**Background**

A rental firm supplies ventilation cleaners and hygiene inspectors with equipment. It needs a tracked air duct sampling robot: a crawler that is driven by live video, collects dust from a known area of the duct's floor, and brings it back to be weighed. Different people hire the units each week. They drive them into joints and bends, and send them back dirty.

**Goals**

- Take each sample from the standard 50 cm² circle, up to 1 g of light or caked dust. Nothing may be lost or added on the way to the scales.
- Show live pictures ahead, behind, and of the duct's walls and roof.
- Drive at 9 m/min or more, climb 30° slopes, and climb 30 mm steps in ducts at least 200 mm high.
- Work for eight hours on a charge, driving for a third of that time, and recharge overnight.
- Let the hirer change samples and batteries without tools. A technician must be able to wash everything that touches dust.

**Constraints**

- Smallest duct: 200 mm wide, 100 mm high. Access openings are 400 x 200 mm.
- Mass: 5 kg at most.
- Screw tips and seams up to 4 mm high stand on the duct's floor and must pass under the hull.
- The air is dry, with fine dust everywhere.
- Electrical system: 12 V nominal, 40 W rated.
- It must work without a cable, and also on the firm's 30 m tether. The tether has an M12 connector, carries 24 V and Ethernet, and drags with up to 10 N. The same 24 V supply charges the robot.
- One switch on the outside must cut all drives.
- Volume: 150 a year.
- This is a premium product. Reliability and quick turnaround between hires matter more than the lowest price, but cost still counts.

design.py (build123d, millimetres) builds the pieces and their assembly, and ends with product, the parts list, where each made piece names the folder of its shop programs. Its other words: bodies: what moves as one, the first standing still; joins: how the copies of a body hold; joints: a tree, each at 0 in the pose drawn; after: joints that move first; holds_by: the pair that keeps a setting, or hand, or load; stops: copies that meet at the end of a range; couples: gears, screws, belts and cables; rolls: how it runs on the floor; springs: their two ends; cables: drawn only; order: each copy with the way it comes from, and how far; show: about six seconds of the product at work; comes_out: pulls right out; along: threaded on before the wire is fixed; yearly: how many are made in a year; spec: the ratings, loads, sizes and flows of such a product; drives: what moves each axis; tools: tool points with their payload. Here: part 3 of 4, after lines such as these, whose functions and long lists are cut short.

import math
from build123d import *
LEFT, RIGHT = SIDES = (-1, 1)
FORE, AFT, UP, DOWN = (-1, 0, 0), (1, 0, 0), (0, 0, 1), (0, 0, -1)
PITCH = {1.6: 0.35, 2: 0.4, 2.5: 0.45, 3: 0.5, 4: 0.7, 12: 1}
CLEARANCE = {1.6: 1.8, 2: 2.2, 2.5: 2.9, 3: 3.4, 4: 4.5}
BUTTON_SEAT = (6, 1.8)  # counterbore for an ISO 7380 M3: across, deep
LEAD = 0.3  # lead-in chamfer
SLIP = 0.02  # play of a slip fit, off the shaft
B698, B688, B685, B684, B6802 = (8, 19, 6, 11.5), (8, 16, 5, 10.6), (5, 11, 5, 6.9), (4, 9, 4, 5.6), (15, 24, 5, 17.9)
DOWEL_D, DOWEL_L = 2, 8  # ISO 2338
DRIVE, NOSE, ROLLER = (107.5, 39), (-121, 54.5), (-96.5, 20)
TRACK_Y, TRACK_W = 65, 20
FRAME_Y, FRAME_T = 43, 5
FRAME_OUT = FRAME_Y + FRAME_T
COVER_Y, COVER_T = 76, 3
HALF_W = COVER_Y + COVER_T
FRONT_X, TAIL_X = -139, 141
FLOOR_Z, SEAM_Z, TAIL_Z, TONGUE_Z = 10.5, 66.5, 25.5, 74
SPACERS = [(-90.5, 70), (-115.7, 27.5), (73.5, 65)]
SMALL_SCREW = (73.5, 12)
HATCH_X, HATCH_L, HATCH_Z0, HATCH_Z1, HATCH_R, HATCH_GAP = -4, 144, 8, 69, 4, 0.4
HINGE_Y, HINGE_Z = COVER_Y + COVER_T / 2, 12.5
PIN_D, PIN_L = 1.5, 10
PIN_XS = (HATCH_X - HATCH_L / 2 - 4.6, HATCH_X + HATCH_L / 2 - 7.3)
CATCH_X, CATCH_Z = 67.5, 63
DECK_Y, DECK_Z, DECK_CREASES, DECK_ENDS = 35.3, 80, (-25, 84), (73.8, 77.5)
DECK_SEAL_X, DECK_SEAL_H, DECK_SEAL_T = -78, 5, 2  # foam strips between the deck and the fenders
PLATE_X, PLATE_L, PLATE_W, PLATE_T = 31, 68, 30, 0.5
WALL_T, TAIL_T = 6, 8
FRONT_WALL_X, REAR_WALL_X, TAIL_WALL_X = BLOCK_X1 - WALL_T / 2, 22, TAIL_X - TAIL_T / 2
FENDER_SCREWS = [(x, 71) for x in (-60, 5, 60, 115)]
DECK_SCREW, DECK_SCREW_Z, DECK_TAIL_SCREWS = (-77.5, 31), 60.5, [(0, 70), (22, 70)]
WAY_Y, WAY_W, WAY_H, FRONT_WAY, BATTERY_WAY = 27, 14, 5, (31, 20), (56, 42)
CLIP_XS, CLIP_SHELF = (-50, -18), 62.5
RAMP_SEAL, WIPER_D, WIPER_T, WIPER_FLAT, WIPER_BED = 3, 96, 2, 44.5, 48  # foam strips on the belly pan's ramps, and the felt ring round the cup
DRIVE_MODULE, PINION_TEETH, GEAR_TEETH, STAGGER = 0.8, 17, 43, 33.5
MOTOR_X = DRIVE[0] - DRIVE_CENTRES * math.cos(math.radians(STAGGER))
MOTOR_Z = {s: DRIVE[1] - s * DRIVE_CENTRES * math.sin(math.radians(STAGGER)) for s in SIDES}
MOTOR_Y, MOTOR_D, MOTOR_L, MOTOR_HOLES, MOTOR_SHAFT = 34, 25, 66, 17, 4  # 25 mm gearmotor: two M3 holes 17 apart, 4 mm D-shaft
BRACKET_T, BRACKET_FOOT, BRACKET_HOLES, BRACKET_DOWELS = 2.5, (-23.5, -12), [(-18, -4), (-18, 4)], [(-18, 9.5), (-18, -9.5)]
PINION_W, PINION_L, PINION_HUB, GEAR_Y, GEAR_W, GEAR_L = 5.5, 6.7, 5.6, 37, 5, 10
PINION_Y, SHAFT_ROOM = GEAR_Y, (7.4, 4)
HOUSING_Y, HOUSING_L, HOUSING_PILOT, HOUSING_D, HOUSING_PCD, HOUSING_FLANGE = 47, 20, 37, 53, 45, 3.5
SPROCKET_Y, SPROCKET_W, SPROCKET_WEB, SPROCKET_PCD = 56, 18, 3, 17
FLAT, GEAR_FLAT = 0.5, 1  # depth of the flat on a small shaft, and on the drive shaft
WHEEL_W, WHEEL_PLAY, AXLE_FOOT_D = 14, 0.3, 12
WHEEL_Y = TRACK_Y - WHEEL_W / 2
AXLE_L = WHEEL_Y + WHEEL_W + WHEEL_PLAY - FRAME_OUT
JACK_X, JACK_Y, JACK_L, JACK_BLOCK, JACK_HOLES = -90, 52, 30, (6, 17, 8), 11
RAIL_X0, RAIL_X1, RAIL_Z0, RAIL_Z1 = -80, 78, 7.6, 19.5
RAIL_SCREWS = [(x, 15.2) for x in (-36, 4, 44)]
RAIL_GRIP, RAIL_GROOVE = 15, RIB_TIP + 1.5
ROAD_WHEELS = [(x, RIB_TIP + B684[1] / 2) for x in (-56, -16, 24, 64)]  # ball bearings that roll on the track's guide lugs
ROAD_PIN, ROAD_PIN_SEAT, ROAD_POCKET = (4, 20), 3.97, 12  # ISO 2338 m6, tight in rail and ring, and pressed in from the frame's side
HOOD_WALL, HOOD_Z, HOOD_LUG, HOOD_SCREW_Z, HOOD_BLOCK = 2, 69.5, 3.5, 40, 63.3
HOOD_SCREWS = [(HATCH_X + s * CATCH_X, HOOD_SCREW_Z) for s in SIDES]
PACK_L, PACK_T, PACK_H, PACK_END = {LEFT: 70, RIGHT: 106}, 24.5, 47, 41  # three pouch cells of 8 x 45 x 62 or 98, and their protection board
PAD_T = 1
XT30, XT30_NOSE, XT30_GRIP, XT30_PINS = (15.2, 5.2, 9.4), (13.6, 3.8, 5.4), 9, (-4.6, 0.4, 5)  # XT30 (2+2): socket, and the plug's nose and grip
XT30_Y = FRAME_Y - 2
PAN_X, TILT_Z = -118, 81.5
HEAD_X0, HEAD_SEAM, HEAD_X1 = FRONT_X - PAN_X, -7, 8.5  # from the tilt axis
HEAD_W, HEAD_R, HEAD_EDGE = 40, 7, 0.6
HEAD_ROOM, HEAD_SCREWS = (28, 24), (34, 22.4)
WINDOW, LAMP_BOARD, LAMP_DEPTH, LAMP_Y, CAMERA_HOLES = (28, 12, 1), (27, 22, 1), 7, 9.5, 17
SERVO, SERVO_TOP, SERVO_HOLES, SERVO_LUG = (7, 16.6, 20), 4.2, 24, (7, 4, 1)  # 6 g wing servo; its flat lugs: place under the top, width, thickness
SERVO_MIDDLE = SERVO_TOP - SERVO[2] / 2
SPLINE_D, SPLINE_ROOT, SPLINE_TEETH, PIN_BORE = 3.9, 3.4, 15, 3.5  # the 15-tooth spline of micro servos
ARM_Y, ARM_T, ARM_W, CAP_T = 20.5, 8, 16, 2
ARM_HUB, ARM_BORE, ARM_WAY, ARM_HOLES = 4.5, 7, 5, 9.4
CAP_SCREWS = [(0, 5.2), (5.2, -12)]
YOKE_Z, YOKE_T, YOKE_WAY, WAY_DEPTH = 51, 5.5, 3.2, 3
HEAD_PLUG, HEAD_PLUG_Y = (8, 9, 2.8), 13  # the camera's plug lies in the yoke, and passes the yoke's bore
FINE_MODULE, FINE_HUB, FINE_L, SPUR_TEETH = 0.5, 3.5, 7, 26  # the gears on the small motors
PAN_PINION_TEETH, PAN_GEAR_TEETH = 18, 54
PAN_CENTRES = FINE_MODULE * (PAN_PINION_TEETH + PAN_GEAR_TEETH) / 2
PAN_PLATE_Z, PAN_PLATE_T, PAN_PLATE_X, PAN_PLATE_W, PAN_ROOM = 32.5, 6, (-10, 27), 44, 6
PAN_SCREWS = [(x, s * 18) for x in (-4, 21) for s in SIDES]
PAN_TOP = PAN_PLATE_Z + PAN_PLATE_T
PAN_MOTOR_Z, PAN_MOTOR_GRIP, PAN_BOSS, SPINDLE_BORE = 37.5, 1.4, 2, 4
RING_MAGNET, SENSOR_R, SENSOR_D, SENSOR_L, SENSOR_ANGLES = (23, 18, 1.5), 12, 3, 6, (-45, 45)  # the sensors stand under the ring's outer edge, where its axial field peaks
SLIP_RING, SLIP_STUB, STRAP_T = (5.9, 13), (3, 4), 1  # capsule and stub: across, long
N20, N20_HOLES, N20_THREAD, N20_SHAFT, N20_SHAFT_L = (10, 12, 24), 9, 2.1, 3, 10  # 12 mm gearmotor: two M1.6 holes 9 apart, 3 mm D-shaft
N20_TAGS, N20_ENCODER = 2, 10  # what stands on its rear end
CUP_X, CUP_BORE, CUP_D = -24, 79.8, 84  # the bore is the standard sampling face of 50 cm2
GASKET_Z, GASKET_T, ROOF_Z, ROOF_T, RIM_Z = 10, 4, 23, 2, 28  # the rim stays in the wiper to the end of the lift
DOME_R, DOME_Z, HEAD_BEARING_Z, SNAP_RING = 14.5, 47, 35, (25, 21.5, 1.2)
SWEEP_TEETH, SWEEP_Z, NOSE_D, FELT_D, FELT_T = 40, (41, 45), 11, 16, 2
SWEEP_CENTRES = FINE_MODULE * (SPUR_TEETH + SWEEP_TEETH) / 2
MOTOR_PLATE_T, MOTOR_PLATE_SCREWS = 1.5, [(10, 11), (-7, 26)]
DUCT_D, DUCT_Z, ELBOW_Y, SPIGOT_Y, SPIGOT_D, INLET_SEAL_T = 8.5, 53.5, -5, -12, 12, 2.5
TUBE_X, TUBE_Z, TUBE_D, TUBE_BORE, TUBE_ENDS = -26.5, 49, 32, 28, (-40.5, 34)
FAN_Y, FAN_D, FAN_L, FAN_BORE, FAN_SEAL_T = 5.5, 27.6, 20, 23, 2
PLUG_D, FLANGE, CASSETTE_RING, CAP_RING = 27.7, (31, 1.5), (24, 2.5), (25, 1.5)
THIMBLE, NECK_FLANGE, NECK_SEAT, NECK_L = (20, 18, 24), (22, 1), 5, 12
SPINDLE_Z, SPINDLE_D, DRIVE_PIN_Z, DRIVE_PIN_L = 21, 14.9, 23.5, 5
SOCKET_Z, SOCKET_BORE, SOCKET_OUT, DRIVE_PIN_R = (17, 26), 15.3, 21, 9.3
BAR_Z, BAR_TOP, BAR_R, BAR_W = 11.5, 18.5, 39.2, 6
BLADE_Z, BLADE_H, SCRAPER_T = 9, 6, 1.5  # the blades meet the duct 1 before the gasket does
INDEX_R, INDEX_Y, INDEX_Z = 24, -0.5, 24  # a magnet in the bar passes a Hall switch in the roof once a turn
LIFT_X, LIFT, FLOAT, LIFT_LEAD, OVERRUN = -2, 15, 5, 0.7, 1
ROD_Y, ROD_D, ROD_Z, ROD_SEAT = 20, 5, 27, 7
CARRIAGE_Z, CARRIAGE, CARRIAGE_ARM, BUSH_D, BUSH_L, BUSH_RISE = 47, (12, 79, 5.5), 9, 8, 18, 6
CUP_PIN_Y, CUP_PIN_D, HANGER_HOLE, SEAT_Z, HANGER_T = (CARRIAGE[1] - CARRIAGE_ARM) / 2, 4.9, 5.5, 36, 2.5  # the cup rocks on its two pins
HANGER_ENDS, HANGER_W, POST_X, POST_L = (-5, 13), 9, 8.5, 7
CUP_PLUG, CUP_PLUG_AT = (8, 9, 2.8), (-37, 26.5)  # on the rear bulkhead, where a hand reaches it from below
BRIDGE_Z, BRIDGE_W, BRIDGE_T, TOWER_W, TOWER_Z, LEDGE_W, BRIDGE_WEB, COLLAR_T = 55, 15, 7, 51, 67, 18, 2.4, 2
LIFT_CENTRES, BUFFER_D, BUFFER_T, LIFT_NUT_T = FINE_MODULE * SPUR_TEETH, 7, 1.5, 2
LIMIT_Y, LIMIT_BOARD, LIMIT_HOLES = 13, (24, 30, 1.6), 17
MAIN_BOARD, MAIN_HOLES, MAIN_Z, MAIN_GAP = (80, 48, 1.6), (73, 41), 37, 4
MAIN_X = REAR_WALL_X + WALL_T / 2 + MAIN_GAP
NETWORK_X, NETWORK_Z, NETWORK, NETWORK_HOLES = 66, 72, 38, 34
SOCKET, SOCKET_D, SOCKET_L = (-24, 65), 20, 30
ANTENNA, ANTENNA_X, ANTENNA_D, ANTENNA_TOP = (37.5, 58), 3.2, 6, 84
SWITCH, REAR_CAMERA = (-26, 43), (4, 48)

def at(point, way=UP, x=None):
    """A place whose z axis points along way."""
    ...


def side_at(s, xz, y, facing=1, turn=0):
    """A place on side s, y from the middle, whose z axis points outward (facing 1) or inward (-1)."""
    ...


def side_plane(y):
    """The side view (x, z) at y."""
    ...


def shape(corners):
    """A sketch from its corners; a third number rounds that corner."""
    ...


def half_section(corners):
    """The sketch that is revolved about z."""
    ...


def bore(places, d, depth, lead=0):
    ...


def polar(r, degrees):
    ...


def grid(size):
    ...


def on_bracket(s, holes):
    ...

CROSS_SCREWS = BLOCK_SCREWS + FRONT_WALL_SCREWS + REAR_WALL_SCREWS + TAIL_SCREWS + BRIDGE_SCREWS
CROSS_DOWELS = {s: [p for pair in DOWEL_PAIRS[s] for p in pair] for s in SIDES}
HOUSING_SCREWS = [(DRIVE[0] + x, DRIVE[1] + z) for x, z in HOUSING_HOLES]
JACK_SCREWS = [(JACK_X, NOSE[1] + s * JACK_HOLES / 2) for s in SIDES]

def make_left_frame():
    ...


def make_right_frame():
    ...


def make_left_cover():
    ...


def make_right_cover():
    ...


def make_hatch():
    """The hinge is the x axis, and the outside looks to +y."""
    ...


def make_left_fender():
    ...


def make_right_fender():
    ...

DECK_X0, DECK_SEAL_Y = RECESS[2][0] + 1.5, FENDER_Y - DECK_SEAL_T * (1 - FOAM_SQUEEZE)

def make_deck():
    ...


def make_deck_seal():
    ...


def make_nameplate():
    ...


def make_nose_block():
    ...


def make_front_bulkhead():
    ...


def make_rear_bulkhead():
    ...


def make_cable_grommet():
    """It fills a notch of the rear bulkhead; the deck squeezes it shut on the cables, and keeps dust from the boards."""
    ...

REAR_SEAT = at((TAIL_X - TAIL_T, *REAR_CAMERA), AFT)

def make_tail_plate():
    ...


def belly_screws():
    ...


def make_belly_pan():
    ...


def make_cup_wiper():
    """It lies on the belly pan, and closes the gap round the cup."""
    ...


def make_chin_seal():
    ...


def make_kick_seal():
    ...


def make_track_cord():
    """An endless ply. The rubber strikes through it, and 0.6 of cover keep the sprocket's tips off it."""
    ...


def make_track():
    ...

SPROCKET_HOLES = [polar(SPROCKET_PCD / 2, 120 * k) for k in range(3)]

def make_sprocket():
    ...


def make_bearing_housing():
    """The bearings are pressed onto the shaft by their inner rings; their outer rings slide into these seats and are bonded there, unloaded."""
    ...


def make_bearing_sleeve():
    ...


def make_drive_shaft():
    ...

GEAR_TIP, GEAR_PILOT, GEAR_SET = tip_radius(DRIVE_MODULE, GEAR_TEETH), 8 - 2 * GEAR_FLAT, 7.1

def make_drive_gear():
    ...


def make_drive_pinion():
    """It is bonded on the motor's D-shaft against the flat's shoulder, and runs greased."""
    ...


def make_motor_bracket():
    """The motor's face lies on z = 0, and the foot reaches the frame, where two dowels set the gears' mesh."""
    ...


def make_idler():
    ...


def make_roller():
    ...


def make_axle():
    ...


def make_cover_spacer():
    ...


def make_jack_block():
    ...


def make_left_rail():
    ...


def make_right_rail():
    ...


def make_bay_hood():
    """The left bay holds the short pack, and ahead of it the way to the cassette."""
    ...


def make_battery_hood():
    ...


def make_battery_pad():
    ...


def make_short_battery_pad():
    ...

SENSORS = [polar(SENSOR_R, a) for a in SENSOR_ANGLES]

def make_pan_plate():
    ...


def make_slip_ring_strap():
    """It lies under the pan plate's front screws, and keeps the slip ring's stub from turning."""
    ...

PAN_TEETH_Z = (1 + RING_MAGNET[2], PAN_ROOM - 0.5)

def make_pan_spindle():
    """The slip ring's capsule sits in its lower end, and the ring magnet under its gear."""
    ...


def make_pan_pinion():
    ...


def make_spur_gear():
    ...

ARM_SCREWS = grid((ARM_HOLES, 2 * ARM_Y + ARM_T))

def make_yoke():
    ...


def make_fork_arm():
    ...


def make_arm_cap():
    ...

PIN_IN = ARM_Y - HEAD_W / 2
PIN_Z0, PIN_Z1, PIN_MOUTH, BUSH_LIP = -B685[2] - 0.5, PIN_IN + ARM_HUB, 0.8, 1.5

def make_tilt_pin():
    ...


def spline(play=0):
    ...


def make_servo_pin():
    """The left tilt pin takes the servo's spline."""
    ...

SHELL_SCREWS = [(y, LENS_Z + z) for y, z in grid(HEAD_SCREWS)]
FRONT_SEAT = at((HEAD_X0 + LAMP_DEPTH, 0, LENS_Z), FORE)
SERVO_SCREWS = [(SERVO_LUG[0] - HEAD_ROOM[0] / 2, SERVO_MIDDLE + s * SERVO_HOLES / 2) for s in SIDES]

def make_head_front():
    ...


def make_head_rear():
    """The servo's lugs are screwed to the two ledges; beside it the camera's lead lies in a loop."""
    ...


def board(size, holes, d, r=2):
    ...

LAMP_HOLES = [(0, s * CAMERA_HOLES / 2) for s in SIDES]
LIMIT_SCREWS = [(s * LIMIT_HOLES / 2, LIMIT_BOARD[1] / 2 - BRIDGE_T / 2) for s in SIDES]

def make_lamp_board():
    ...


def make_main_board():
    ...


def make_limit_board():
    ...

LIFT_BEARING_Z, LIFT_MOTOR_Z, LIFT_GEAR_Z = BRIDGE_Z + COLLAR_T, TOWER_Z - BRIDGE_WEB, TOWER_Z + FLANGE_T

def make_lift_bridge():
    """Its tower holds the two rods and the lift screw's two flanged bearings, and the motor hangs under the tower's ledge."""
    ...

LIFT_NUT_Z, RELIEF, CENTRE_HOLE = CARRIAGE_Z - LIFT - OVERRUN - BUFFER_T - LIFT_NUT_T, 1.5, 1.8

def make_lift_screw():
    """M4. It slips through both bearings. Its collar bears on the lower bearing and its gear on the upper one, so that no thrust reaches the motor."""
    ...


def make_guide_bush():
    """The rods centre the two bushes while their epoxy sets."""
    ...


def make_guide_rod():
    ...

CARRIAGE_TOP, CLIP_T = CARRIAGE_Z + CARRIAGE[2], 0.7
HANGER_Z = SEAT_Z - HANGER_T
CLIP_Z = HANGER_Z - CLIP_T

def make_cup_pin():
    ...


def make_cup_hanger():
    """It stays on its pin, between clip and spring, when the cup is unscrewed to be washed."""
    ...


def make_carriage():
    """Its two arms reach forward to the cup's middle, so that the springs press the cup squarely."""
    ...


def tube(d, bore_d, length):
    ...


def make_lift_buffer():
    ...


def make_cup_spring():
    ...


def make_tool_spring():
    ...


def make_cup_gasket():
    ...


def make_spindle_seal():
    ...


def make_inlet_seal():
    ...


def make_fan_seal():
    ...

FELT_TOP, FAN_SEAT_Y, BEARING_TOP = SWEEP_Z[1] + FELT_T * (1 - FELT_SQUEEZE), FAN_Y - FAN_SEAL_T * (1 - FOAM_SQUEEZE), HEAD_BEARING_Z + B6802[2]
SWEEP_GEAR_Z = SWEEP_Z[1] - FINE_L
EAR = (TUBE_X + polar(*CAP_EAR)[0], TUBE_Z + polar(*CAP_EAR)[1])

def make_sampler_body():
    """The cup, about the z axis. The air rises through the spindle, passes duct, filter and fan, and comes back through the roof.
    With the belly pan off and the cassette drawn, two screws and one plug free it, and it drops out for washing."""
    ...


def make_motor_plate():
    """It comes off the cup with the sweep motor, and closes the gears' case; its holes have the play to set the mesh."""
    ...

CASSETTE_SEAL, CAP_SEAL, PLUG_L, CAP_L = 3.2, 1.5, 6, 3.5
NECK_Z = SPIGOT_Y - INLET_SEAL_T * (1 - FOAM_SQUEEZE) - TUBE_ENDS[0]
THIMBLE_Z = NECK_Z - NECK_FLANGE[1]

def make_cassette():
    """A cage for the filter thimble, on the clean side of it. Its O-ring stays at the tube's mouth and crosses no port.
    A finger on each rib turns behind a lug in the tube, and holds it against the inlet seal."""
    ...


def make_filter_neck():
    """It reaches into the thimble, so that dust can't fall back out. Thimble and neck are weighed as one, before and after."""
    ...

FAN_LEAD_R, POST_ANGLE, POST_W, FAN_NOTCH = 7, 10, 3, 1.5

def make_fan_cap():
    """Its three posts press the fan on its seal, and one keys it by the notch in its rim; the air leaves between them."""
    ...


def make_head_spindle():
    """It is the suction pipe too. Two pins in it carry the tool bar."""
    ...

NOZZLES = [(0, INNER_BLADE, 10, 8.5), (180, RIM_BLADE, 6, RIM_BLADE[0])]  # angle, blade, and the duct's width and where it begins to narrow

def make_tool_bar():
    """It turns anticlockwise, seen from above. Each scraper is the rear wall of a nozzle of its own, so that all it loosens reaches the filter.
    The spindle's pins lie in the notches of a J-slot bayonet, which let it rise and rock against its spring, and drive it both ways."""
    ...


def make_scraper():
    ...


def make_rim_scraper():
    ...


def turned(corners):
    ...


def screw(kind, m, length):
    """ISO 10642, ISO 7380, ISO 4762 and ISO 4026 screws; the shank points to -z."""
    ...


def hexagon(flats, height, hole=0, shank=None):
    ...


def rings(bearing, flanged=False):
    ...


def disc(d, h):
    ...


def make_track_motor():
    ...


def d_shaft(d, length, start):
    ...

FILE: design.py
def small_gearmotor(encoder=False):
    """Its rear end has an encoder, or two tags on which the leads are soldered sideways and sleeved."""
    w, d, length = N20
    hanging = (Align.CENTER, Align.CENTER, Align.MAX)
    with BuildPart() as motor:
        Box(w, d, 9, align=hanging)
        with BuildSketch(Plane.XY.offset(-9)):
            Circle(d / 2)
            Rectangle(w, d, mode=Mode.INTERSECT)
        extrude(amount=9 - length)
        with Locations((0, 0, -length)):
            if encoder:
                Box(w, d, N20_ENCODER, align=hanging)
            else:
                Cylinder(2.5, 1.2, align=hanging)
                with Locations(*[(0, s * 4.3, 0) for s in SIDES]):
                    Box(2, 1.6, N20_TAGS, align=hanging)
        Cylinder(2, 0.7, align=(Align.CENTER, Align.CENTER, Align.MIN))
        bore([at((0, 0, 0.7))], N20_SHAFT + 0.06, 7)
        bore([at((0, s * N20_HOLES / 2, 0)) for s in SIDES], 1.6, N20_THREAD)
    return motor.part


def make_servo():
    """Its output is the z axis, and its lugs lie in its +x face."""
    (t, deep, length), (down, w, lug_t) = SERVO, SERVO_LUG
    with BuildPart() as servo:
        with BuildSketch():
            with Locations((0, SERVO_MIDDLE)):
                Rectangle(t, length)
        extrude(amount=-deep)
        with BuildSketch(Plane.YZ.offset(t / 2)):
            with Locations((SERVO_MIDDLE, -down)):
                SlotCenterToCenter(SERVO_HOLES, w)
                with GridLocations(SERVO_HOLES, 0, 2, 1):
                    Circle(CLEARANCE[1.6] / 2, mode=Mode.SUBTRACT)
        extrude(amount=-lug_t)
        bore([at((0, 0, 0))], SPLINE_D + 0.1, 4.2)
    return servo.part


def make_slip_ring():
    return turned([(SLIP_STUB[0] / 2 + 0.03, 0), (SLIP_RING[0] / 2, 0), (SLIP_RING[0] / 2, SLIP_RING[1], LEAD), (0, SLIP_RING[1]), (0, 6.2), (SLIP_STUB[0] / 2 + 0.03, 6.2)])


def make_snap_ring():
    with BuildPart() as ring:
        add(tube(*SNAP_RING))
        Box(SNAP_RING[0], 5, 3 * SNAP_RING[2], align=(Align.MIN, Align.CENTER, Align.CENTER), mode=Mode.SUBTRACT)
    return ring.part


def make_thimble():
    """Its mouth lies on z = 0."""
    d, bore_d, length = THIMBLE
    return turned([(bore_d / 2, 0), (d / 2, 0), (d / 2, length, 3), (0, length), (0, length - 1), (bore_d / 2, length - 1, 2.4)])


def dowel(d, length):
    return turned([(0, 0), (d / 2, 0, d / 10), (d / 2, length, d / 10), (0, length)])


def tapping_screw(length):
    return turned([(0, -length), (0.2, -length), (1.1, 1.8 - length), (1.1, 0), (2.1, 0), (2.1, 1.8, 0.7), (0, 1.8)])


def make_servo_spline():
    with BuildPart() as shaft:
        Cylinder(SPLINE_D / 2, 4, align=(Align.CENTER, Align.CENTER, Align.MAX))
        extrude(shape(spline(SLIP)), 4, dir=UP)
    return shaft.part


def make_camera_module():
    """Lens holder with two ears, and M8 lens."""
    with BuildPart() as camera:
        with BuildSketch():
            SlotOverall(CAMERA_HOLES + 4.5, 5, rotation=90)
            with Locations(*LAMP_HOLES):
                Circle(1.1, mode=Mode.SUBTRACT)
        extrude(amount=-2)
        Box(12, 12, 6.5, align=(Align.CENTER, Align.CENTER, Align.MAX))
        Cylinder(4, LAMP_DEPTH - 0.5, align=(Align.CENTER, Align.CENTER, Align.MIN))
    return camera.part


def slab(size, r):
    with BuildPart() as part:
        with BuildSketch():
            RectangleRounded(*size[:2], r)
        extrude(amount=size[2])
    return part.part


def make_network_module():
    with BuildPart() as module:
        add(board((NETWORK, NETWORK, 1.6), grid((NETWORK_HOLES, NETWORK_HOLES)), 2.2))
        with Locations((0, 0, 1.6)):
            Box(26, 26, 3, align=(Align.CENTER, Align.CENTER, Align.MIN))
    return module.part


def make_antenna():
    """An elbow stub with its threaded neck; the stub stands along +y."""
    with BuildPart() as antenna:
        revolve(half_section([(0, -TAIL_T - 5), (3.15, -TAIL_T - 5), (3.15, 0), (4.2, 0), (4.2, ANTENNA_X + 3.2, 0.8), (0, ANTENNA_X + 3.2)]), Axis.Z)
        rise = ANTENNA_TOP - ANTENNA[1] - ANTENNA_D / 2
        with Locations(at((0, 0, ANTENNA_X), (0, 1, 0))):
            Cylinder(ANTENNA_D / 2 - 0.8, rise, align=(Align.CENTER, Align.CENTER, Align.MIN))
        with Locations((0, rise, ANTENNA_X)):
            Sphere(ANTENNA_D / 2)
    return antenna.part


def make_fan():
    """Housing, motor pod and its vanes; the air passes along z."""
    with BuildPart() as fan:
        with BuildSketch():
            Circle(FAN_D / 2)
            Circle(FAN_BORE / 2, mode=Mode.SUBTRACT)
            Circle(6)
            with PolarLocations(9, 5):
                Rectangle(7, 0.8)
        extrude(amount=FAN_L)
        with Locations((FAN_D / 2, 0, FAN_L)):
            Box(FAN_D - FAN_BORE + 1, POST_W + 0.4, 2 * FAN_NOTCH, mode=Mode.SUBTRACT)
    return fan.part


def make_clip():
    with BuildPart() as clip:
        with BuildSketch():
            Circle(4.5)
            Circle(2, mode=Mode.SUBTRACT)
            Polygon((0, -1.6), (5, -1.9), (5, 1.9), (0, 1.6), align=None, mode=Mode.SUBTRACT)
        extrude(amount=CLIP_T)
    return clip.part


def o_ring(inside, cord):
    with BuildPart() as ring:
        Torus((inside + cord) / 2, cord / 2)
    return ring.part


def oval(size):
    with BuildPart() as part:
        with BuildSketch():
            SlotOverall(*size[:2], rotation=90)
        extrude(amount=size[2])
    return part.part

def make_battery_socket():
    with BuildPart() as socket:
        add(oval(XT30))
        add(Pos(0, 0, XT30[2] - XT30_NOSE[2]) * oval(XT30_NOSE), mode=Mode.SUBTRACT)
    return socket.part


def make_battery_plug():
    with BuildPart() as plug_body:
        add(oval((*XT30[:2], XT30_GRIP)))
        add(Pos(0, 0, -XT30_NOSE[2]) * oval(XT30_NOSE))
    return plug_body.part


def make_cable_clip():
    """Its back lies on z = 0, and its shelf on y = 0."""
    with BuildPart() as clip:
        extrude(Plane.YZ * shape([(-5, 0), (3.5, 0), (3.5, 1), (0, 1), (0, 5.3), (2.5, 5.3), (2.5, 6.1), (-0.8, 6.1), (-0.8, 1), (-5, 1)]), 4, both=True)
    return clip.part


# ---------------------------------------------------------------- places

def both(spots, y, facing=1):
    return [side_at(s, p, y, facing) for s in SIDES for p in spots]


def upright(s, xz, y):
    """A place on side s whose z axis points outward and whose y axis points up."""
    return side_at(s, xz, y, turn=0 if s == LEFT else 180)


def radial(place, r, z):
    """The place of a set screw whose top lies r out along the x axis of place."""
    return place * at((r, 0, z), AFT)


MOTORS = [side_at(s, (MOTOR_X, MOTOR_Z[s]), MOTOR_Y) for s in SIDES]
ROTORS = [side_at(s, (MOTOR_X, MOTOR_Z[s]), MOTOR_Y, turn=s * STAGGER) for s in SIDES]
SPROCKETS = both([DRIVE], SPROCKET_Y)
ROAD_BEARINGS = both(ROAD_WHEELS, TRACK_Y - B684[2] / 2)
PACK_AT = {s: Location((PACK_END - PACK_L[s] / 2, s * (FRAME_OUT + PAD_T + PACK_T / 2), RAIL_Z1)) for s in SIDES}
PAD_AT = {s: upright(s, (PACK_END - PACK_L[s] / 2, RAIL_Z1 + PACK_H / 2), FRAME_OUT) for s in SIDES}
RAMP_SEALS = [side_plane(y).location for y in (RAMP_SEAL - FRAME_Y, FRAME_Y)]
DRIVE_BEARINGS = [side_at(s, DRIVE, y) for s in SIDES for y in (HOUSING_Y, HOUSING_Y + HOUSING_L - B698[2])]
WHEEL_BEARINGS = [side_at(s, p, y) for s in SIDES for p in (NOSE, ROLLER) for y in (WHEEL_Y, WHEEL_Y + WHEEL_W - B688[2])]
HATCHES = [Location((HATCH_X, s * HINGE_Y, HINGE_Z), (0, 0, 90 - 90 * s)) for s in SIDES]
CATCHES = [(HATCH_X + s * CATCH_X, CATCH_Z) for s in SIDES]
PAN_PLATE = Location((PAN_X, 0, PAN_PLATE_Z))
PAN_MOTOR = Location((PAN_X + PAN_CENTRES, 0, PAN_MOTOR_Z))
PAN_PINION_AT = at((PAN_X + PAN_CENTRES, 0, PAN_TOP + PAN_BOSS + 0.3 + FINE_L), DOWN, (*polar(1, 180 / PAN_PINION_TEETH), 0))
SLIP_RING_AT = Location((PAN_X, 0, PAN_TOP - B688[2]))
PAN_BEARINGS = [Location((PAN_X, 0, z)) for z in (PAN_TOP - B688[2], PAN_TOP + PAN_ROOM)]
YOKE = Location((PAN_X, 0, YOKE_Z), (0, 0, 180))
HEAD = Location((PAN_X, 0, TILT_Z))
TILT = (PAN_X, TILT_Z)
ARMS = [upright(s, TILT, ARM_Y) for s in SIDES]
SERVO_AT = upright(LEFT, TILT, HEAD_ROOM[0] / 2)
SEATS = [HEAD * FRONT_SEAT, REAR_SEAT]
LAMPS = [seat * Pos(0, 0, -LAMP_BOARD[2]) for seat in SEATS]
CUP = Location((CUP_X, 0, 0))
TUBE, TUBE_MOUTH = (CUP_X + TUBE_X, TUBE_Z), (CUP_X + TUBE_X, TUBE_ENDS[0], TUBE_Z)
CASSETTE, FAN_CAP = side_at(LEFT, TUBE, -TUBE_ENDS[0], -1), side_at(RIGHT, TUBE, TUBE_ENDS[1], -1)
HEAD_MOTOR = at((CUP_X, SWEEP_CENTRES, DOME_Z + MOTOR_PLATE_T), DOWN, (0, 1, 0))
LIFT_AXIS, LIFT_MOTOR = Location((LIFT_X, 0, 0)), Location((LIFT_X + LIFT_CENTRES, 0, LIFT_MOTOR_Z))
LIFT_ROTOR = LIFT_MOTOR * Rot(0, 0, 180 / SPUR_TEETH)
SPUR_GEARS = [CUP * Pos(0, SWEEP_CENTRES, SWEEP_GEAR_Z), LIFT_AXIS * Pos(0, 0, LIFT_GEAR_Z), LIFT_ROTOR * Pos(0, 0, BRIDGE_WEB + 1.8)]
LIFT_BEARINGS = [at((LIFT_X, 0, LIFT_BEARING_Z)), at((LIFT_X, 0, LIFT_GEAR_Z), DOWN)]
RODS, CUP_PINS = [Location((LIFT_X, s * ROD_Y, 0)) for s in SIDES], [Location((CUP_X, s * CUP_PIN_Y, 0), (0, 0, -90 * s)) for s in SIDES]
BLADES = [CUP * Rot(0, 0, angle) * at((sum(blade) / 2, SCRAPER_T / 2, BLADE_Z + BLADE_H / 2), (0, -1, 0)) for angle, blade, *duct in NOZZLES]
LIMIT_AT = at((LIFT_X + BRIDGE_W / 2, LIMIT_Y + LIMIT_HOLES / 2, BRIDGE_Z + BRIDGE_T - LIMIT_BOARD[1] / 2), AFT)
MAIN_AT = at((MAIN_X, 0, MAIN_Z), AFT)
NETWORK_AT = at((NETWORK_X, 0, NETWORK_Z), DOWN)


def motor_screws(motor, grip):
    return [motor * Pos(0, s * N20_HOLES / 2, grip) for s in SIDES]


if __name__ == "__main__":
    track, sprocket, housing, shaft, gear, pinion = make_track(), make_sprocket(), make_bearing_housing(), make_drive_shaft(), make_drive_gear(), make_drive_pinion()
    bracket, idler, roller, axle, spacer, jack_block = make_motor_bracket(), make_idler(), make_roller(), make_axle(), make_cover_spacer(), make_jack_block()
    hatch, arm, arm_cap, lamp_board = make_hatch(), make_fork_arm(), make_arm_cap(), make_lamp_board()
    track_cord, cable_grommet, cable_clip = make_track_cord(), make_cable_grommet(), make_cable_clip()
    rod, bush, spring, clip, hanger = make_guide_rod(), make_guide_bush(), make_cup_spring(), make_clip(), make_cup_hanger()
    sleeve, deck_seal, chin_seal, kick_seal = make_bearing_sleeve(), make_deck_seal(), make_chin_seal(), make_kick_seal()
    battery_socket, battery_plug = make_battery_socket(), make_battery_plug()
    cup_pin, spur_gear, buffer, small_shaft = make_cup_pin(), make_spur_gear(), make_lift_buffer(), d_shaft(N20_SHAFT, N20_SHAFT_L, 2)
    track_motor, motor_shaft, small_motor, camera, window = make_track_motor(), d_shaft(MOTOR_SHAFT, 12.5, 3), small_gearmotor(), make_camera_module(), slab(WINDOW, 2)
    (inner_698, outer_698), (inner_688, outer_688), (inner_685, outer_685) = rings(B698), rings(B688), rings(B685, True)
    (inner_684, outer_684), (inner_6802, outer_6802) = rings(B684), rings(B6802)
    sunk_3x6, sunk_3x8, sunk_3x10, sunk_4x12 = [screw("sunk", m, n) for m, n in ((3, 6), (3, 8), (3, 10), (4, 12))]
    sunk_2x6, sunk_2x8, sunk_25x10, sunk_25x12, sunk_25x16 = [screw("sunk", m, n) for m, n in ((2, 6), (2, 8), (2.5, 10), (2.5, 12), (2.5, 16))]
    button_25x8, button_3x6, button_3x8, button_4x8, button_4x12 = [screw("button", m, n) for m, n in ((2.5, 8), (3, 6), (3, 8), (4, 8), (4, 12))]
    cap_16x3, cap_16x4, cap_2x5, cap_2x6, cap_2x16 = [screw("cap", m, n) for m, n in ((1.6, 3), (1.6, 4), (2, 5), (2, 6), (2, 16))]
    cap_25x6, cap_25x10, cap_25x12, cap_3x10, cap_3x20 = [screw("cap", m, n) for m, n in ((2.5, 6), (2.5, 10), (2.5, 12), (3, 10), (3, 20))]
    set_2x3, set_25x5, set_3x4, tapping = screw("set", 2, 3), screw("set", 2.5, 5), screw("set", 3, 4), tapping_screw(6.5)
    hull_dowel, drive_pin, road_pin, hall_sensor = dowel(DOWEL_D, DOWEL_L), dowel(DOWEL_D, DRIVE_PIN_L), dowel(*ROAD_PIN), disc(SENSOR_D, SENSOR_L)
    jack_screw, jack_nut, washer, board_spacer = hexagon(5.5, 2, shank=(3, JACK_L)), hexagon(5.5, 2.4, 3), tube(9, 4.3, 0.8), tube(5, 2.7, MAIN_GAP)
    magnet, small_magnet, hinge_pin = disc(5, 2), disc(3, 2), disc(PIN_D, PIN_L)
    assembly = Compound(children=[
        Location() * make_left_frame(),  # Left frame-1
        Location() * make_right_frame(),  # Right frame-1
        Location() * make_nose_block(),  # Nose block-1
        Location() * make_front_bulkhead(),  # Front bulkhead-1
        Location() * make_rear_bulkhead(),  # Rear bulkhead-1
        Location() * make_tail_plate(),  # Tail plate-1
        Location() * make_belly_pan(),  # Belly pan-1
        Location() * make_deck(),  # Deck-1
        *[side_plane(y).location * Pos(DECK_SEAL_X, SEAM_Z) * deck_seal for y in (-DECK_SEAL_Y, DECK_SEAL_Y + DECK_SEAL_T)],  # Deck seal
        *[p * chin_seal for p in RAMP_SEALS],  # Chin seal
        *[p * kick_seal for p in RAMP_SEALS],  # Kick seal
        CUP * Pos(0, 0, FLOOR_Z) * make_cup_wiper(),  # Cup wiper-1
        Location((PLATE_X, 0, DECK_Z)) * make_nameplate(),  # Nameplate-1
        Location() * make_left_fender(),  # Left fender-1
        Location() * make_right_fender(),  # Right fender-1
        Location() * make_left_cover(),  # Left cover-1
        Location() * make_right_cover(),  # Right cover-1
        Location() * make_left_rail(),  # Left rail-1
        Location() * make_right_rail(),  # Right rail-1
        *[p * road_pin for p in both(ROAD_WHEELS, FRAME_OUT + LEAD)],  # Road pin
        *[p * inner_684 for p in ROAD_BEARINGS],  # Road bearing inner
        *[p * outer_684 for p in ROAD_BEARINGS],  # Road bearing outer
        *[p * button_3x8 for p in both(CROSS_SCREWS, FRAME_OUT - BUTTON_SEAT[1])],  # Frame screw
        *[side_at(s, p, FRAME_Y - DOWEL_L / 2) * hull_dowel for s in SIDES for p in CROSS_DOWELS[s]],  # Frame dowel
        *[p * sunk_3x10 for p in both(FENDER_SCREWS, FRAME_OUT)],  # Fender screw
        *[p * cap_3x20 for p in both(RAIL_SCREWS, FRAME_OUT + RAIL_GRIP)],  # Rail screw
        *[p * button_3x6 for p in belly_screws()],  # Belly screw
        *[at((DECK_SCREW[0], s * DECK_SCREW[1], DECK_SCREW_Z), DOWN) * cap_3x10 for s in SIDES],  # Deck screw
        *[at((TAIL_X, *p), AFT) * sunk_25x12 for p in DECK_TAIL_SCREWS],  # Deck tail screw
        *[p * spacer for p in both(SPACERS, FRAME_OUT)],  # Cover spacer
        *[p * sunk_25x10 for p in both(SPACERS, FRAME_Y, -1)],  # Spacer screw
        *[p * button_25x8 for p in both(SPACERS, HALF_W - 1.6)],  # Cover screw
        *[p * sunk_2x8 for p in both([SMALL_SCREW], HALF_W)],  # Small cover screw
        *[p * hatch for p in HATCHES],  # Hatch
        *[at((x, s * HINGE_Y, HINGE_Z), AFT) * hinge_pin for s in SIDES for x in PIN_XS],  # Hinge pin
        *[p * magnet for p in both(CATCHES, COVER_Y)],  # Hatch magnet
        upright(LEFT, (HATCH_X, RAIL_Z1), FRAME_OUT) * make_bay_hood(),  # Bay hood-1
        upright(RIGHT, (HATCH_X, RAIL_Z1), FRAME_OUT) * make_battery_hood(),  # Battery hood-1
        *[p * magnet for p in both(CATCHES, COVER_Y, -1)],  # Hood magnet
        *[p * button_3x8 for p in both(HOOD_SCREWS, FRAME_OUT + HOOD_LUG)],  # Hood screw
        *[Location((0, s * TRACK_Y, 0)) * track for s in SIDES],  # Track
        *[Location((0, s * TRACK_Y, 0)) * track_cord for s in SIDES],  # Track cord
        *[p * sprocket for p in SPROCKETS],  # Sprocket
        *[p * Pos(x, y, SPROCKET_W) * sunk_3x6 for p in SPROCKETS for x, y in SPROCKET_HOLES],  # Sprocket screw
        *[p * housing for p in both([DRIVE], HOUSING_Y)],  # Bearing housing
        *[p * sunk_3x8 for p in both(HOUSING_SCREWS, FRAME_OUT + HOUSING_FLANGE)],  # Housing screw
        *[p * inner_698 for p in DRIVE_BEARINGS],  # Drive bearing inner
        *[p * outer_698 for p in DRIVE_BEARINGS],  # Drive bearing outer
        *[p * sleeve for p in both([DRIVE], HOUSING_Y + B698[2])],  # Bearing sleeve
        *[p * shaft for p in both([DRIVE], GEAR_Y)],  # Drive shaft
        *[p * gear for p in both([DRIVE], GEAR_Y)],  # Drive gear
        *[radial(p, 8 - GEAR_FLAT, GEAR_SET) * set_3x4 for p in both([DRIVE], GEAR_Y)],  # Gear set screw
        *[p * bracket for p in MOTORS],  # Motor bracket
        *[side_at(s, p, FRAME_OUT - BUTTON_SEAT[1]) * button_3x8 for s in SIDES for p in on_bracket(s, BRACKET_HOLES)],  # Bracket screw
        *[side_at(s, p, FRAME_Y - DOWEL_L / 2) * hull_dowel for s in SIDES for p in on_bracket(s, BRACKET_DOWELS)],  # Bracket dowel
        *[p * track_motor for p in MOTORS],  # Track motor
        *[p * motor_shaft for p in ROTORS],  # Track motor shaft
        *[p * Pos(0, s * MOTOR_HOLES / 2, BRACKET_T) * sunk_3x6 for p in MOTORS for s in SIDES],  # Track motor screw
        *[p * Pos(0, 0, PINION_Y - MOTOR_Y) * pinion for p in ROTORS],  # Drive pinion
        *[p * idler for p in both([NOSE], WHEEL_Y)],  # Idler
        *[p * roller for p in both([ROLLER], WHEEL_Y)],  # Roller
        *[p * inner_688 for p in WHEEL_BEARINGS],  # Wheel bearing inner
        *[p * outer_688 for p in WHEEL_BEARINGS],  # Wheel bearing outer
        *[p * axle for p in both([NOSE, ROLLER], FRAME_OUT)],  # Axle
        *[p * washer for p in both([NOSE, ROLLER], FRAME_OUT + AXLE_L)],  # Axle washer
        *[p * button_4x8 for p in both([NOSE, ROLLER], FRAME_OUT + AXLE_L + 0.8)],  # Axle end screw
        *[p * button_4x12 for p in both([NOSE], FRAME_Y, -1)],  # Idler clamp screw
        *[p * sunk_4x12 for p in both([ROLLER], FRAME_Y, -1)],  # Roller screw
        *[p * jack_block for p in both([(JACK_X, NOSE[1])], FRAME_OUT)],  # Jack block
        *[p * cap_25x12 for p in both(JACK_SCREWS, FRAME_OUT + JACK_BLOCK[2])],  # Jack block screw
        *[at((NOSE[0] + AXLE_FOOT_D / 2 + JACK_L, s * JACK_Y, NOSE[1]), AFT) * jack_screw for s in SIDES],  # Jack screw
        *[at((JACK_X - JACK_BLOCK[0] / 2, s * JACK_Y, NOSE[1]), FORE) * jack_nut for s in SIDES],  # Jack nut
        PAN_PLATE * make_pan_plate(),  # Pan plate-1
        PAN_PLATE * Pos(0, 0, -STRAP_T) * make_slip_ring_strap(),  # Slip ring strap-1
        *[at((PAN_X + x, y, PAN_PLATE_Z - STRAP_T * (x < 0)), DOWN) * cap_25x12 for x, y in PAN_SCREWS],  # Pan plate screw
        PAN_MOTOR * small_motor,  # Pan motor-1
        PAN_MOTOR * Rot(0, 0, 180 / PAN_PINION_TEETH) * small_shaft,  # Pan motor shaft-1
        *[p * cap_16x3 for p in motor_screws(PAN_MOTOR, PAN_MOTOR_GRIP)],  # Pan motor screw
        PAN_PINION_AT * make_pan_pinion(),  # Pan pinion-1
        radial(PAN_PINION_AT, 4, FINE_HUB / 2) * set_2x3,  # Pan set screw-1
        *[PAN_PLATE * Pos(x, y) * hall_sensor for x, y in SENSORS],  # Pan sensor
        Location((PAN_X, 0, PAN_TOP), (0, 0, 180)) * make_pan_spindle(),  # Pan spindle-1
        Location((PAN_X, 0, PAN_TOP + PAN_TEETH_Z[0] - RING_MAGNET[2])) * tube(*RING_MAGNET),  # Ring magnet-1
        SLIP_RING_AT * make_slip_ring(),  # Slip ring-1
        SLIP_RING_AT * Rot(180, 0, 0) * d_shaft(*SLIP_STUB, 0.5),  # Slip ring stub-1
        Location((PAN_X, HEAD_PLUG_Y, YOKE_Z + YOKE_T - WAY_DEPTH)) * slab(HEAD_PLUG, 0.5),  # Camera plug-1
        *[p * inner_688 for p in PAN_BEARINGS],  # Pan bearing inner
        *[p * outer_688 for p in PAN_BEARINGS],  # Pan bearing outer
        YOKE * make_yoke(),  # Yoke-1
        radial(YOKE, 8, YOKE_T / 2) * screw("set", 3, 5),  # Yoke set screw-1
        *[p * arm for p in ARMS],  # Fork arm
        *[at((PAN_X + x, y, YOKE_Z), DOWN) * sunk_25x10 for x, y in ARM_SCREWS],  # Arm screw
        *[radial(p, 8, ARM_HUB / 2) * set_25x5 for p in ARMS],  # Arm set screw
        *[p * Pos(0, 0, ARM_T) * arm_cap for p in ARMS],  # Arm cap
        *[p * Pos(x, y, ARM_T + CAP_T) * sunk_2x6 for p in ARMS for x, y in CAP_SCREWS],  # Arm cap screw
        ARMS[0] * Pos(0, 0, -PIN_IN) * make_servo_pin(),  # Servo pin-1
        ARMS[1] * Pos(0, 0, -PIN_IN) * make_tilt_pin(),  # Tilt pin-1
        ARMS[1] * Pos(0, 0, PIN_Z0 - PIN_IN - BUSH_LIP) * tube(PIN_BORE - 0.1, PIN_BORE - 0.6, PIN_Z1 - PIN_Z0 - PIN_MOUTH + BUSH_LIP),  # Tilt cable bush-1
        *[p * inner_685 for p in both([TILT], HEAD_W / 2, -1)],  # Tilt bearing inner
        *[p * outer_685 for p in both([TILT], HEAD_W / 2, -1)],  # Tilt bearing outer
        HEAD * make_head_front(),  # Head front-1
        HEAD * make_head_rear(),  # Head rear-1
        *[HEAD * at((HEAD_X1 - 3.5, y, z), AFT) * cap_2x16 for y, z in SHELL_SCREWS],  # Shell screw
        SERVO_AT * make_servo(),  # Tilt servo-1
        SERVO_AT * make_servo_spline(),  # Tilt servo spline-1
        *[HEAD * at((SERVO[0] / 2 - SERVO_LUG[2], y, z), FORE) * cap_16x3 for y, z in SERVO_SCREWS],  # Servo screw
        *[p * lamp_board for p in LAMPS],  # Lamp board
        *[p * camera for p in LAMPS],  # Camera
        *[p * Pos(x, y, -2) * Rot(180, 0, 0) * cap_2x6 for p in LAMPS for x, y in LAMP_HOLES],  # Camera screw
        *[p * Pos(0, 0, depth - WINDOW[2]) * window for p, depth in zip(SEATS, (LAMP_DEPTH, TAIL_T))],  # Window
        Location((LIFT_X, 0, BRIDGE_Z)) * make_lift_bridge(),  # Lift bridge-1
        *[p * Pos(0, 0, ROD_Z) * rod for p in RODS],  # Guide rod
        *[p * inner_685 for p in LIFT_BEARINGS],  # Lift bearing inner
        *[p * outer_685 for p in LIFT_BEARINGS],  # Lift bearing outer
        LIFT_AXIS * make_lift_screw(),  # Lift screw-1
        LIFT_AXIS * Pos(0, 0, LIFT_NUT_Z) * hexagon(7, LIFT_NUT_T, 4),  # Lift nut-1
        *[LIFT_AXIS * Pos(0, 0, z) * buffer for z in (CARRIAGE_TOP + OVERRUN, LIFT_NUT_Z + LIFT_NUT_T)],  # Lift buffer
        LIFT_MOTOR * small_gearmotor(encoder=True),  # Lift motor-1
        LIFT_ROTOR * small_shaft,  # Lift motor shaft-1
        *[p * cap_16x4 for p in motor_screws(LIFT_MOTOR, BRIDGE_WEB)],  # Lift motor screw
        *[p * spur_gear for p in SPUR_GEARS],  # Spur gear
        *[radial(p, 4, FINE_HUB / 2) * set_2x3 for p in SPUR_GEARS],  # Spur set screw
        LIMIT_AT * make_limit_board(),  # Limit board-1
        *[LIMIT_AT * Pos(x, y, LIMIT_BOARD[2]) * cap_25x6 for x, y in LIMIT_SCREWS],  # Limit board screw
        Location((LIFT_X, 0, CARRIAGE_Z)) * make_carriage(),  # Carriage-1
        at((LIFT_X + CARRIAGE[0] / 2, LIMIT_Y, CARRIAGE_Z + CARRIAGE[2] / 2), FORE) * small_magnet,  # Sensor magnet-1
        *[p * at((0, 0, CARRIAGE_TOP + BUSH_RISE), DOWN) * bush for p in RODS],  # Guide bush
        *[p * cup_pin for p in CUP_PINS],  # Cup pin
        *[p * Pos(0, 0, SEAT_Z) * spring for p in CUP_PINS],  # Cup spring
        *[p * Pos(0, 0, CLIP_Z) * clip for p in CUP_PINS],  # Cup clip
        *[CUP * Pos(0, s * CUP_PIN_Y, HANGER_Z) * hanger for s in SIDES],  # Cup hanger
        *[CUP * at((POST_X, s * CUP_PIN_Y, ROOF_Z), DOWN) * sunk_25x16 for s in SIDES],  # Cup screw
        CUP * make_sampler_body(),  # Sampler body-1
        CUP * Pos(0, -INDEX_R, INDEX_Z) * hall_sensor,  # Index sensor-1
        at((REAR_WALL_X - WALL_T / 2, *CUP_PLUG_AT), FORE) * slab(CUP_PLUG, 0.5),  # Cup plug-1
        CUP * Pos(0, 0, GASKET_Z) * make_cup_gasket(),  # Cup gasket-1
        CASSETTE * make_cassette(),  # Cassette-1
        CASSETTE * at((0, 0, THIMBLE_Z), DOWN) * make_thimble(),  # Filter-1
        CASSETTE * at((0, 0, NECK_Z), DOWN) * make_filter_neck(),  # Filter neck-1
        CASSETTE * Pos(0, 0, CASSETTE_SEAL) * o_ring(*CASSETTE_RING),  # O-ring-1
        FAN_CAP * Pos(0, 0, CAP_SEAL) * o_ring(*CAP_RING),  # Cap O-ring-1
        at((TUBE[0], SPIGOT_Y, TUBE_Z), (0, -1, 0)) * make_inlet_seal(),  # Inlet seal-1
        side_at(RIGHT, TUBE, FAN_SEAT_Y) * make_fan_seal(),  # Fan seal-1
        side_at(RIGHT, TUBE, FAN_Y, turn=POST_ANGLE) * make_fan(),  # Fan-1
        FAN_CAP * make_fan_cap(),  # Fan cap-1
        CUP * side_at(RIGHT, EAR, TUBE_ENDS[1] + FLANGE[1]) * tapping,  # Fan cap screw-1
        CUP * Pos(0, 0, DOME_Z) * make_motor_plate(),  # Motor plate-1
        *[CUP * Pos(x, y, DOME_Z + MOTOR_PLATE_T) * tapping for x, y in MOTOR_PLATE_SCREWS],  # Motor plate screw
        HEAD_MOTOR * small_motor,  # Head motor-1
        at(HEAD_MOTOR.position, DOWN) * small_shaft,  # Head motor shaft-1
        *[p * cap_16x3 for p in motor_screws(HEAD_MOTOR, MOTOR_PLATE_T)],  # Head motor screw
        CUP * Pos(0, 0, HEAD_BEARING_Z) * inner_6802,  # Head bearing inner-1
        CUP * Pos(0, 0, HEAD_BEARING_Z) * outer_6802,  # Head bearing outer-1
        CUP * Pos(0, 0, HEAD_BEARING_Z - SNAP_RING[2]) * make_snap_ring(),  # Snap ring-1
        CUP * Pos(0, 0, FELT_TOP - FELT_T) * make_spindle_seal(),  # Spindle seal-1

        CUP * make_head_spindle(),  # Head spindle-1
        *[p * drive_pin for p in both([(CUP_X, DRIVE_PIN_Z)], DRIVE_PIN_R, -1)],  # Drive pin
        CUP * Pos(0, 0, SOCKET_Z[1]) * make_tool_spring(),  # Tool spring-1
        CUP * make_tool_bar(),  # Tool bar-1
        BLADES[0] * make_scraper(),  # Scraper-1
        BLADES[1] * make_rim_scraper(),  # Rim scraper-1
        CUP * at((INDEX_R, INDEX_Y, BAR_TOP), DOWN) * small_magnet,  # Index magnet-1
        MAIN_AT * make_main_board(),  # Main board-1
        *[MAIN_AT * Pos(x, y, -MAIN_GAP) * board_spacer for x, y in grid(MAIN_HOLES)],  # Board spacer
        *[MAIN_AT * Pos(x, y, MAIN_BOARD[2]) * cap_25x10 for x, y in grid(MAIN_HOLES)],  # Main board screw
        NETWORK_AT * make_network_module(),  # Network module-1
        *[NETWORK_AT * Pos(x, y, 1.6) * cap_2x5 for x, y in grid((NETWORK_HOLES, NETWORK_HOLES))],  # Network screw
        PACK_AT[RIGHT] * slab((PACK_L[RIGHT], PACK_T, PACK_H), 0.4),  # Battery-1
        PACK_AT[LEFT] * slab((PACK_L[LEFT], PACK_T, PACK_H), 0.4),  # Short battery-1
        PAD_AT[RIGHT] * make_battery_pad(),  # Battery pad-1
        PAD_AT[LEFT] * make_short_battery_pad(),  # Short battery pad-1
        *[p * battery_socket for p in both([BATTERY_WAY], XT30_Y)],  # Battery socket
        *[p * battery_plug for p in both([BATTERY_WAY], XT30_Y + XT30[2])],  # Battery plug
        *[at((REAR_WALL_X - WALL_T / 2, s * WAY_Y, SEAM_Z), AFT) * cable_grommet for s in SIDES],  # Cable grommet
        *[side_at(RIGHT, (x, CLIP_SHELF), FRAME_Y, -1) * cable_clip for x in CLIP_XS],  # Cable clip
        at((TAIL_X, *SOCKET), AFT) * turned([(0, -13), (6, -13), (6, 0), (SOCKET_D / 2, 0), (SOCKET_D / 2, SOCKET_L, 1.5), (0, SOCKET_L)]),  # Tail socket-1
        at((TAIL_X, *SWITCH), AFT) * turned([(0, -20), (6, -20), (6, 0), (7.5, 0), (7.5, 2, 0.5), (4.5, 2), (4.5, 4, 0.5), (0, 4)]),  # Stop switch-1
        at((TAIL_X, *ANTENNA), AFT) * make_antenna(),  # Antenna-1
        at((TAIL_X - TAIL_T, *ANTENNA), FORE) * hexagon(8, 2, 6.3),  # Antenna nut-1
    ])


# ---------------------------------------------------------------- the product

def one(*names):
    return [f"{name}-1" for name in names]


def first(name, count, skip=0):
    return [f"{name}-{skip + k + 1}" for k in range(count)]


def own(s, name, count=1):
    """The copies on side s, of a piece that has count on each side."""
    return first(name, count, count * (s == RIGHT))


def put(copies, way=None, travel=20):
    return {"put": copies, "from": list(way), "travel": travel} if way else {"put": copies}


def group(name, *steps):
    return {"group": name, "steps": list(steps)}


def bearing(name, k):
    return [f"{name} bearing inner-{k}", f"{name} bearing outer-{k}"]


def made(material, finish, *names):
    return {name: {"folder": name.lower().replace(" ", "_"), "material": material, "finish": finish} for name in names}


def bought(what, *names, **more):
    return {name: {"bought": what, **more} for name in names}


def sealed(number, sizes, grams, *names):
    """Ball bearings with a rubber lip on both sides, against the duct's dust."""
    what = "sealed ball bearing {}-2RS {} x {} x {}".format(number, *sizes)
    return {f"{name} bearing {ring}": {"bought": what, "material": "steel", "grams": round(share * grams, 1)} for name in names for ring, share in (("inner", 0.35), ("outer", 0.65))}


def thread(m, start, end, male=False, pitch=None):
    return {"male": male, "d": m, "pitch": pitch or PITCH[m], "from": list(start), "to": list(end)}


HAND, TILT_PINS, HOODS = {LEFT: "left", RIGHT: "right"}, {LEFT: "Servo pin-1", RIGHT: "Tilt pin-1"}, {LEFT: "Bay hood-1", RIGHT: "Battery hood-1"}
PACKS = {LEFT: "Short battery", RIGHT: "Battery"}
BLACK, ALU, STAINLESS = "#3a3c3e anodised aluminium", "aluminium 6061-T6", "stainless steel 303"
SMALL_MOTOR = {"material": "steel", "grams": 10, "threads": [thread(1.6, (0, s * N20_HOLES / 2, 0), (0, s * N20_HOLES / 2, -N20_THREAD)) for s in SIDES]}
TRACK_MOTOR = "25 mm planetary gear motor 12 V 10 W 75:1 130 rpm with Hall encoder, output in two ball bearings for 120 N radial"
PACK = "lithium polymer battery pack 3S 11.1 V {} Ah with balancing protection board, thermistor and pull ribbon"
PAN_DRIVE, HEAD_DRIVE = "N20 gear motor 12 V 1 W 298:1 40 rpm", "N20 gear motor 12 V 2 W 298:1 100 rpm"
LIFT_DRIVE = "N20 gear motor 12 V 2 W 100:1 300 rpm with Hall encoder"
TILT_DRIVE = "wing servo 5 V 2 W, 20 x 7 x 16.6 with flat lugs, metal gears, with potentiometer"
SLIP_RING_SET = "capsule slip ring 5.9 x 13, 8 ways of 1 A, for USB 2.0"
ANTENNA_SET = "2.4 GHz elbow stub antenna with panel nut and pigtail"

# Every screw in metal is set with medium threadlocker
pieces = {
    **made(ALU, BLACK, "Left frame", "Right frame", "Nose block", "Tail plate", "Deck", "Left fender", "Right fender", "Left cover", "Right cover", "Hatch", "Yoke", "Fork arm", "Head front", "Head rear"),
    **made("aluminium 5052-H32", BLACK, "Belly pan", "Arm cap", "Nameplate"),
    **made("aluminium 5052-H32", "aluminium", "Motor plate", "Slip ring strap"),
    **made(ALU, "aluminium", "Front bulkhead", "Rear bulkhead", "Cover spacer", "Sprocket", "Idler", "Roller", "Bearing housing", "Motor bracket", "Jack block", "Pan plate", "Lift bridge", "Filter neck"),
    **made(STAINLESS, "stainless steel", "Drive shaft", "Axle", "Pan spindle", "Tilt pin", "Servo pin", "Guide rod", "Cup pin", "Lift screw", "Head spindle"),
    **made("steel C45", "blackened steel", "Drive gear"),
    **made("alloy steel 42CrMo4", "blackened steel", "Drive pinion"),
    **made("brass C360", "brass", "Pan pinion", "Spur gear", "Carriage"),
    **made("phosphor bronze", "bronze", "Guide bush"),
    **made("acetal (POM)", "black plastic", "Left rail", "Right rail"),
    **made("rubber NR", "#e8203c rubber", "Track"),
    **made("rubber EPDM", "black rubber", "Scraper", "Rim scraper", "Battery pad", "Short battery pad", "Lift buffer"),
    **made("foam", "black rubber", "Cup gasket", "Cable grommet", "Inlet seal", "Fan seal", "Deck seal", "Chin seal", "Kick seal"),  # soft EPDM sponge, 25 kPa at a quarter of its thickness
    **made("felt", "white felt", "Cup wiper", "Spindle seal"),
    **made("PA12", "dark grey plastic", "Bay hood", "Battery hood", "Tool bar"),
    **made("resin", "white plastic", "Sampler body", "Cassette", "Fan cap"),
    **made("stainless steel 304", "stainless steel", "Cup spring", "Tool spring", "Cup hanger"),
    **made(STAINLESS, "stainless steel", "Bearing sleeve"),
    **made("FR4", "green plastic", "Main board", "Limit board", "Lamp board"),
    **bought("ISO10642 M3x10", "Fender screw"),
    **bought("ISO4762 M3x20", "Rail screw"),
    **bought("ISO10642 M3x8", "Housing screw"),
    **bought("ISO10642 M3x6", "Sprocket screw", "Track motor screw"),
    **bought("ISO10642 M4x12", "Roller screw"),
    **bought("ISO10642 M2.5x10", "Spacer screw", "Arm screw"),
    **bought("ISO10642 M2.5x12", "Deck tail screw"),
    **bought("ISO10642 M2.5x16", "Cup screw"),
    **bought("ISO10642 M2x8", "Small cover screw", finish="blackened steel"),
    **bought("ISO10642 M2x6", "Arm cap screw", finish="blackened steel"),
    **bought("ISO7380 M2.5x8", "Cover screw", finish="blackened steel"),
    **bought("ISO7380 M3x6", "Belly screw"),
    **bought("ISO7380 M3x8", "Frame screw", "Bracket screw", "Hood screw"),
    **bought("ISO7380 M4x8", "Axle end screw"),
    **bought("ISO7380 M4x12", "Idler clamp screw", finish="blackened steel"),
    **bought("ISO4762 M1.6x3", "Pan motor screw", "Head motor screw", "Servo screw"),
    **bought("ISO4762 M1.6x4", "Lift motor screw"),
    **bought("ISO4762 M2x5", "Network screw"),
    **bought("ISO4762 M2x6", "Camera screw"),
    **bought("ISO4762 M2x16", "Shell screw", finish="blackened steel"),
    **bought("ISO4762 M2.5x6", "Limit board screw"),
    **bought("ISO4762 M2.5x10", "Main board screw"),
    **bought("ISO4762 M2.5x12", "Jack block screw", "Pan plate screw"),
    **bought("ISO4762 M3x10", "Deck screw"),
    **bought("ISO4026 M2x3", "Pan set screw", "Spur set screw"),
    **bought("ISO4026 M2.5x5", "Arm set screw"),
    **bought("ISO4026 M3x4", "Gear set screw"),
    **bought("ISO4026 M3x5", "Yoke set screw"),
    **bought("TAPPING 2.2x6.5", "Fan cap screw", "Motor plate screw"),
    **bought(f"ISO2338 {DOWEL_D}x{DOWEL_L}", "Frame dowel", "Bracket dowel"),
    **bought("ISO2338 {}x{}".format(*ROAD_PIN), "Road pin"),
    **bought(f"ISO2338 {DOWEL_D}x{DRIVE_PIN_L}", "Drive pin"),
    **bought(f"ISO4017 M3x{JACK_L}", "Jack screw"),
    **bought("ISO4032 M3", "Jack nut"),
    **bought("ISO4035 M4", "Lift nut"),
    **bought("ISO7089 M4", "Axle washer"),
    **bought("hardened dowel pin 1.5 x 10", "Hinge pin", material="steel", grams=0.14),
    **bought("DIN6799 4", "Cup clip"),
    **bought("snap ring SB24 for a 24 bore", "Snap ring", material="spring steel", finish="blackened steel", grams=1.1, flexible=True),
    **bought("MAGNET 5x2", "Hatch magnet", "Hood magnet"),
    **bought("MAGNET 3x2", "Sensor magnet", "Index magnet"),
    **bought("ring magnet 23 x 18 x 1.5, magnetised across", "Ring magnet", material="steel", finish="nickel", grams=1.8),
    **bought("ORING {}x{}".format(*CASSETTE_RING), "O-ring", material="silicone"),  # 40 Shore A and dry-coated: the cassette turns with 0.2 N m and draws with 15 N
    **bought("ORING {}x{}".format(*CAP_RING), "Cap O-ring", material="silicone"),
    **sealed(698, B698, 7, "Drive"),
    **sealed(688, B688, 3.7, "Wheel", "Pan"),
    **sealed(684, B684, 1, "Road"),
    **sealed(6802, B6802, 7, "Head"),
    **bought("flanged ball bearing F685ZZ 5 x 11 x 5", "Tilt bearing inner", "Tilt bearing outer", "Lift bearing inner", "Lift bearing outer", material="steel", grams=1),
    **bought("nylon cable bush 3.4 x 2.9", "Tilt cable bush", material="PA6", finish="white plastic", grams=0.1),
    **bought(SLIP_RING_SET, "Slip ring", material="aluminium", finish="black paint", grams=1.2),
    **bought(SLIP_RING_SET, "Slip ring stub", material="steel", grams=0.4),
    **bought("wire-to-wire plug and socket, 8 ways at 0.8 mm, 1 A", "Camera plug", material="PA6", finish="black plastic", grams=0.3),
    **bought("wire-to-wire plug and socket, 7 ways at 1 mm, 1 A", "Cup plug", material="PA6", finish="black plastic", grams=0.3),
    **bought("endless aramid belt fabric 16 x 0.6 x 650", "Track cord", material="fabric", finish="#e8203c rubber", grams=6),
    **bought("self-adhesive cable clip", "Cable clip", material="PA6", finish="white plastic", grams=0.2),
    **bought("XT30 (2+2) socket and plug 15 A", "Battery socket", "Battery plug", material="PA6", finish="yellow plastic", grams=1),
    **bought("nylon spacer 5 x 2.7 x 4", "Board spacer", material="PA6", finish="white plastic", grams=0.1),
    **bought(TRACK_MOTOR, "Track motor", material="steel", grams=102, threads=[thread(3, (0, s * MOTOR_HOLES / 2, 0), (0, s * MOTOR_HOLES / 2, -5)) for s in SIDES]),
    **bought(TRACK_MOTOR, "Track motor shaft", material="steel", grams=2),
    **bought(PAN_DRIVE, "Pan motor", **SMALL_MOTOR),
    **bought(PAN_DRIVE, "Pan motor shaft", material="steel", grams=1),
    **bought(HEAD_DRIVE, "Head motor", **SMALL_MOTOR),
    **bought(HEAD_DRIVE, "Head motor shaft", material="steel", grams=1),
    **bought(LIFT_DRIVE, "Lift motor", **{**SMALL_MOTOR, "grams": 13}),
    **bought(LIFT_DRIVE, "Lift motor shaft", material="steel", grams=1),
    **bought(TILT_DRIVE, "Tilt servo", material="aluminium", finish="black paint", grams=5.5),
    **bought(TILT_DRIVE, "Tilt servo spline", material="steel", grams=0.5),
    **bought("linear Hall sensor 3.3 V, axial, 170 mT range, in a 3 mm sleeve", "Pan sensor", material="PA6", finish="black plastic", grams=0.3),
    **bought("Hall switch 3.3 V, 3.5 mT, in a 3 mm sleeve", "Index sensor", material="PA6", finish="black plastic", grams=0.3),
    **bought("USB camera module 3 MP 5 V 0.7 W with M8 lens", "Camera", material="ABS", finish="black plastic", grams=3),
    **bought("cover glass 28 x 12 x 1", "Window", material="glass", finish="clear", grams=0.8),
    **bought("brushless high-speed suction fan 12 V 8 W, 0.8 L/s at 2 kPa, 27.6 x 20", "Fan", material="PA6", finish="black plastic", grams=18),
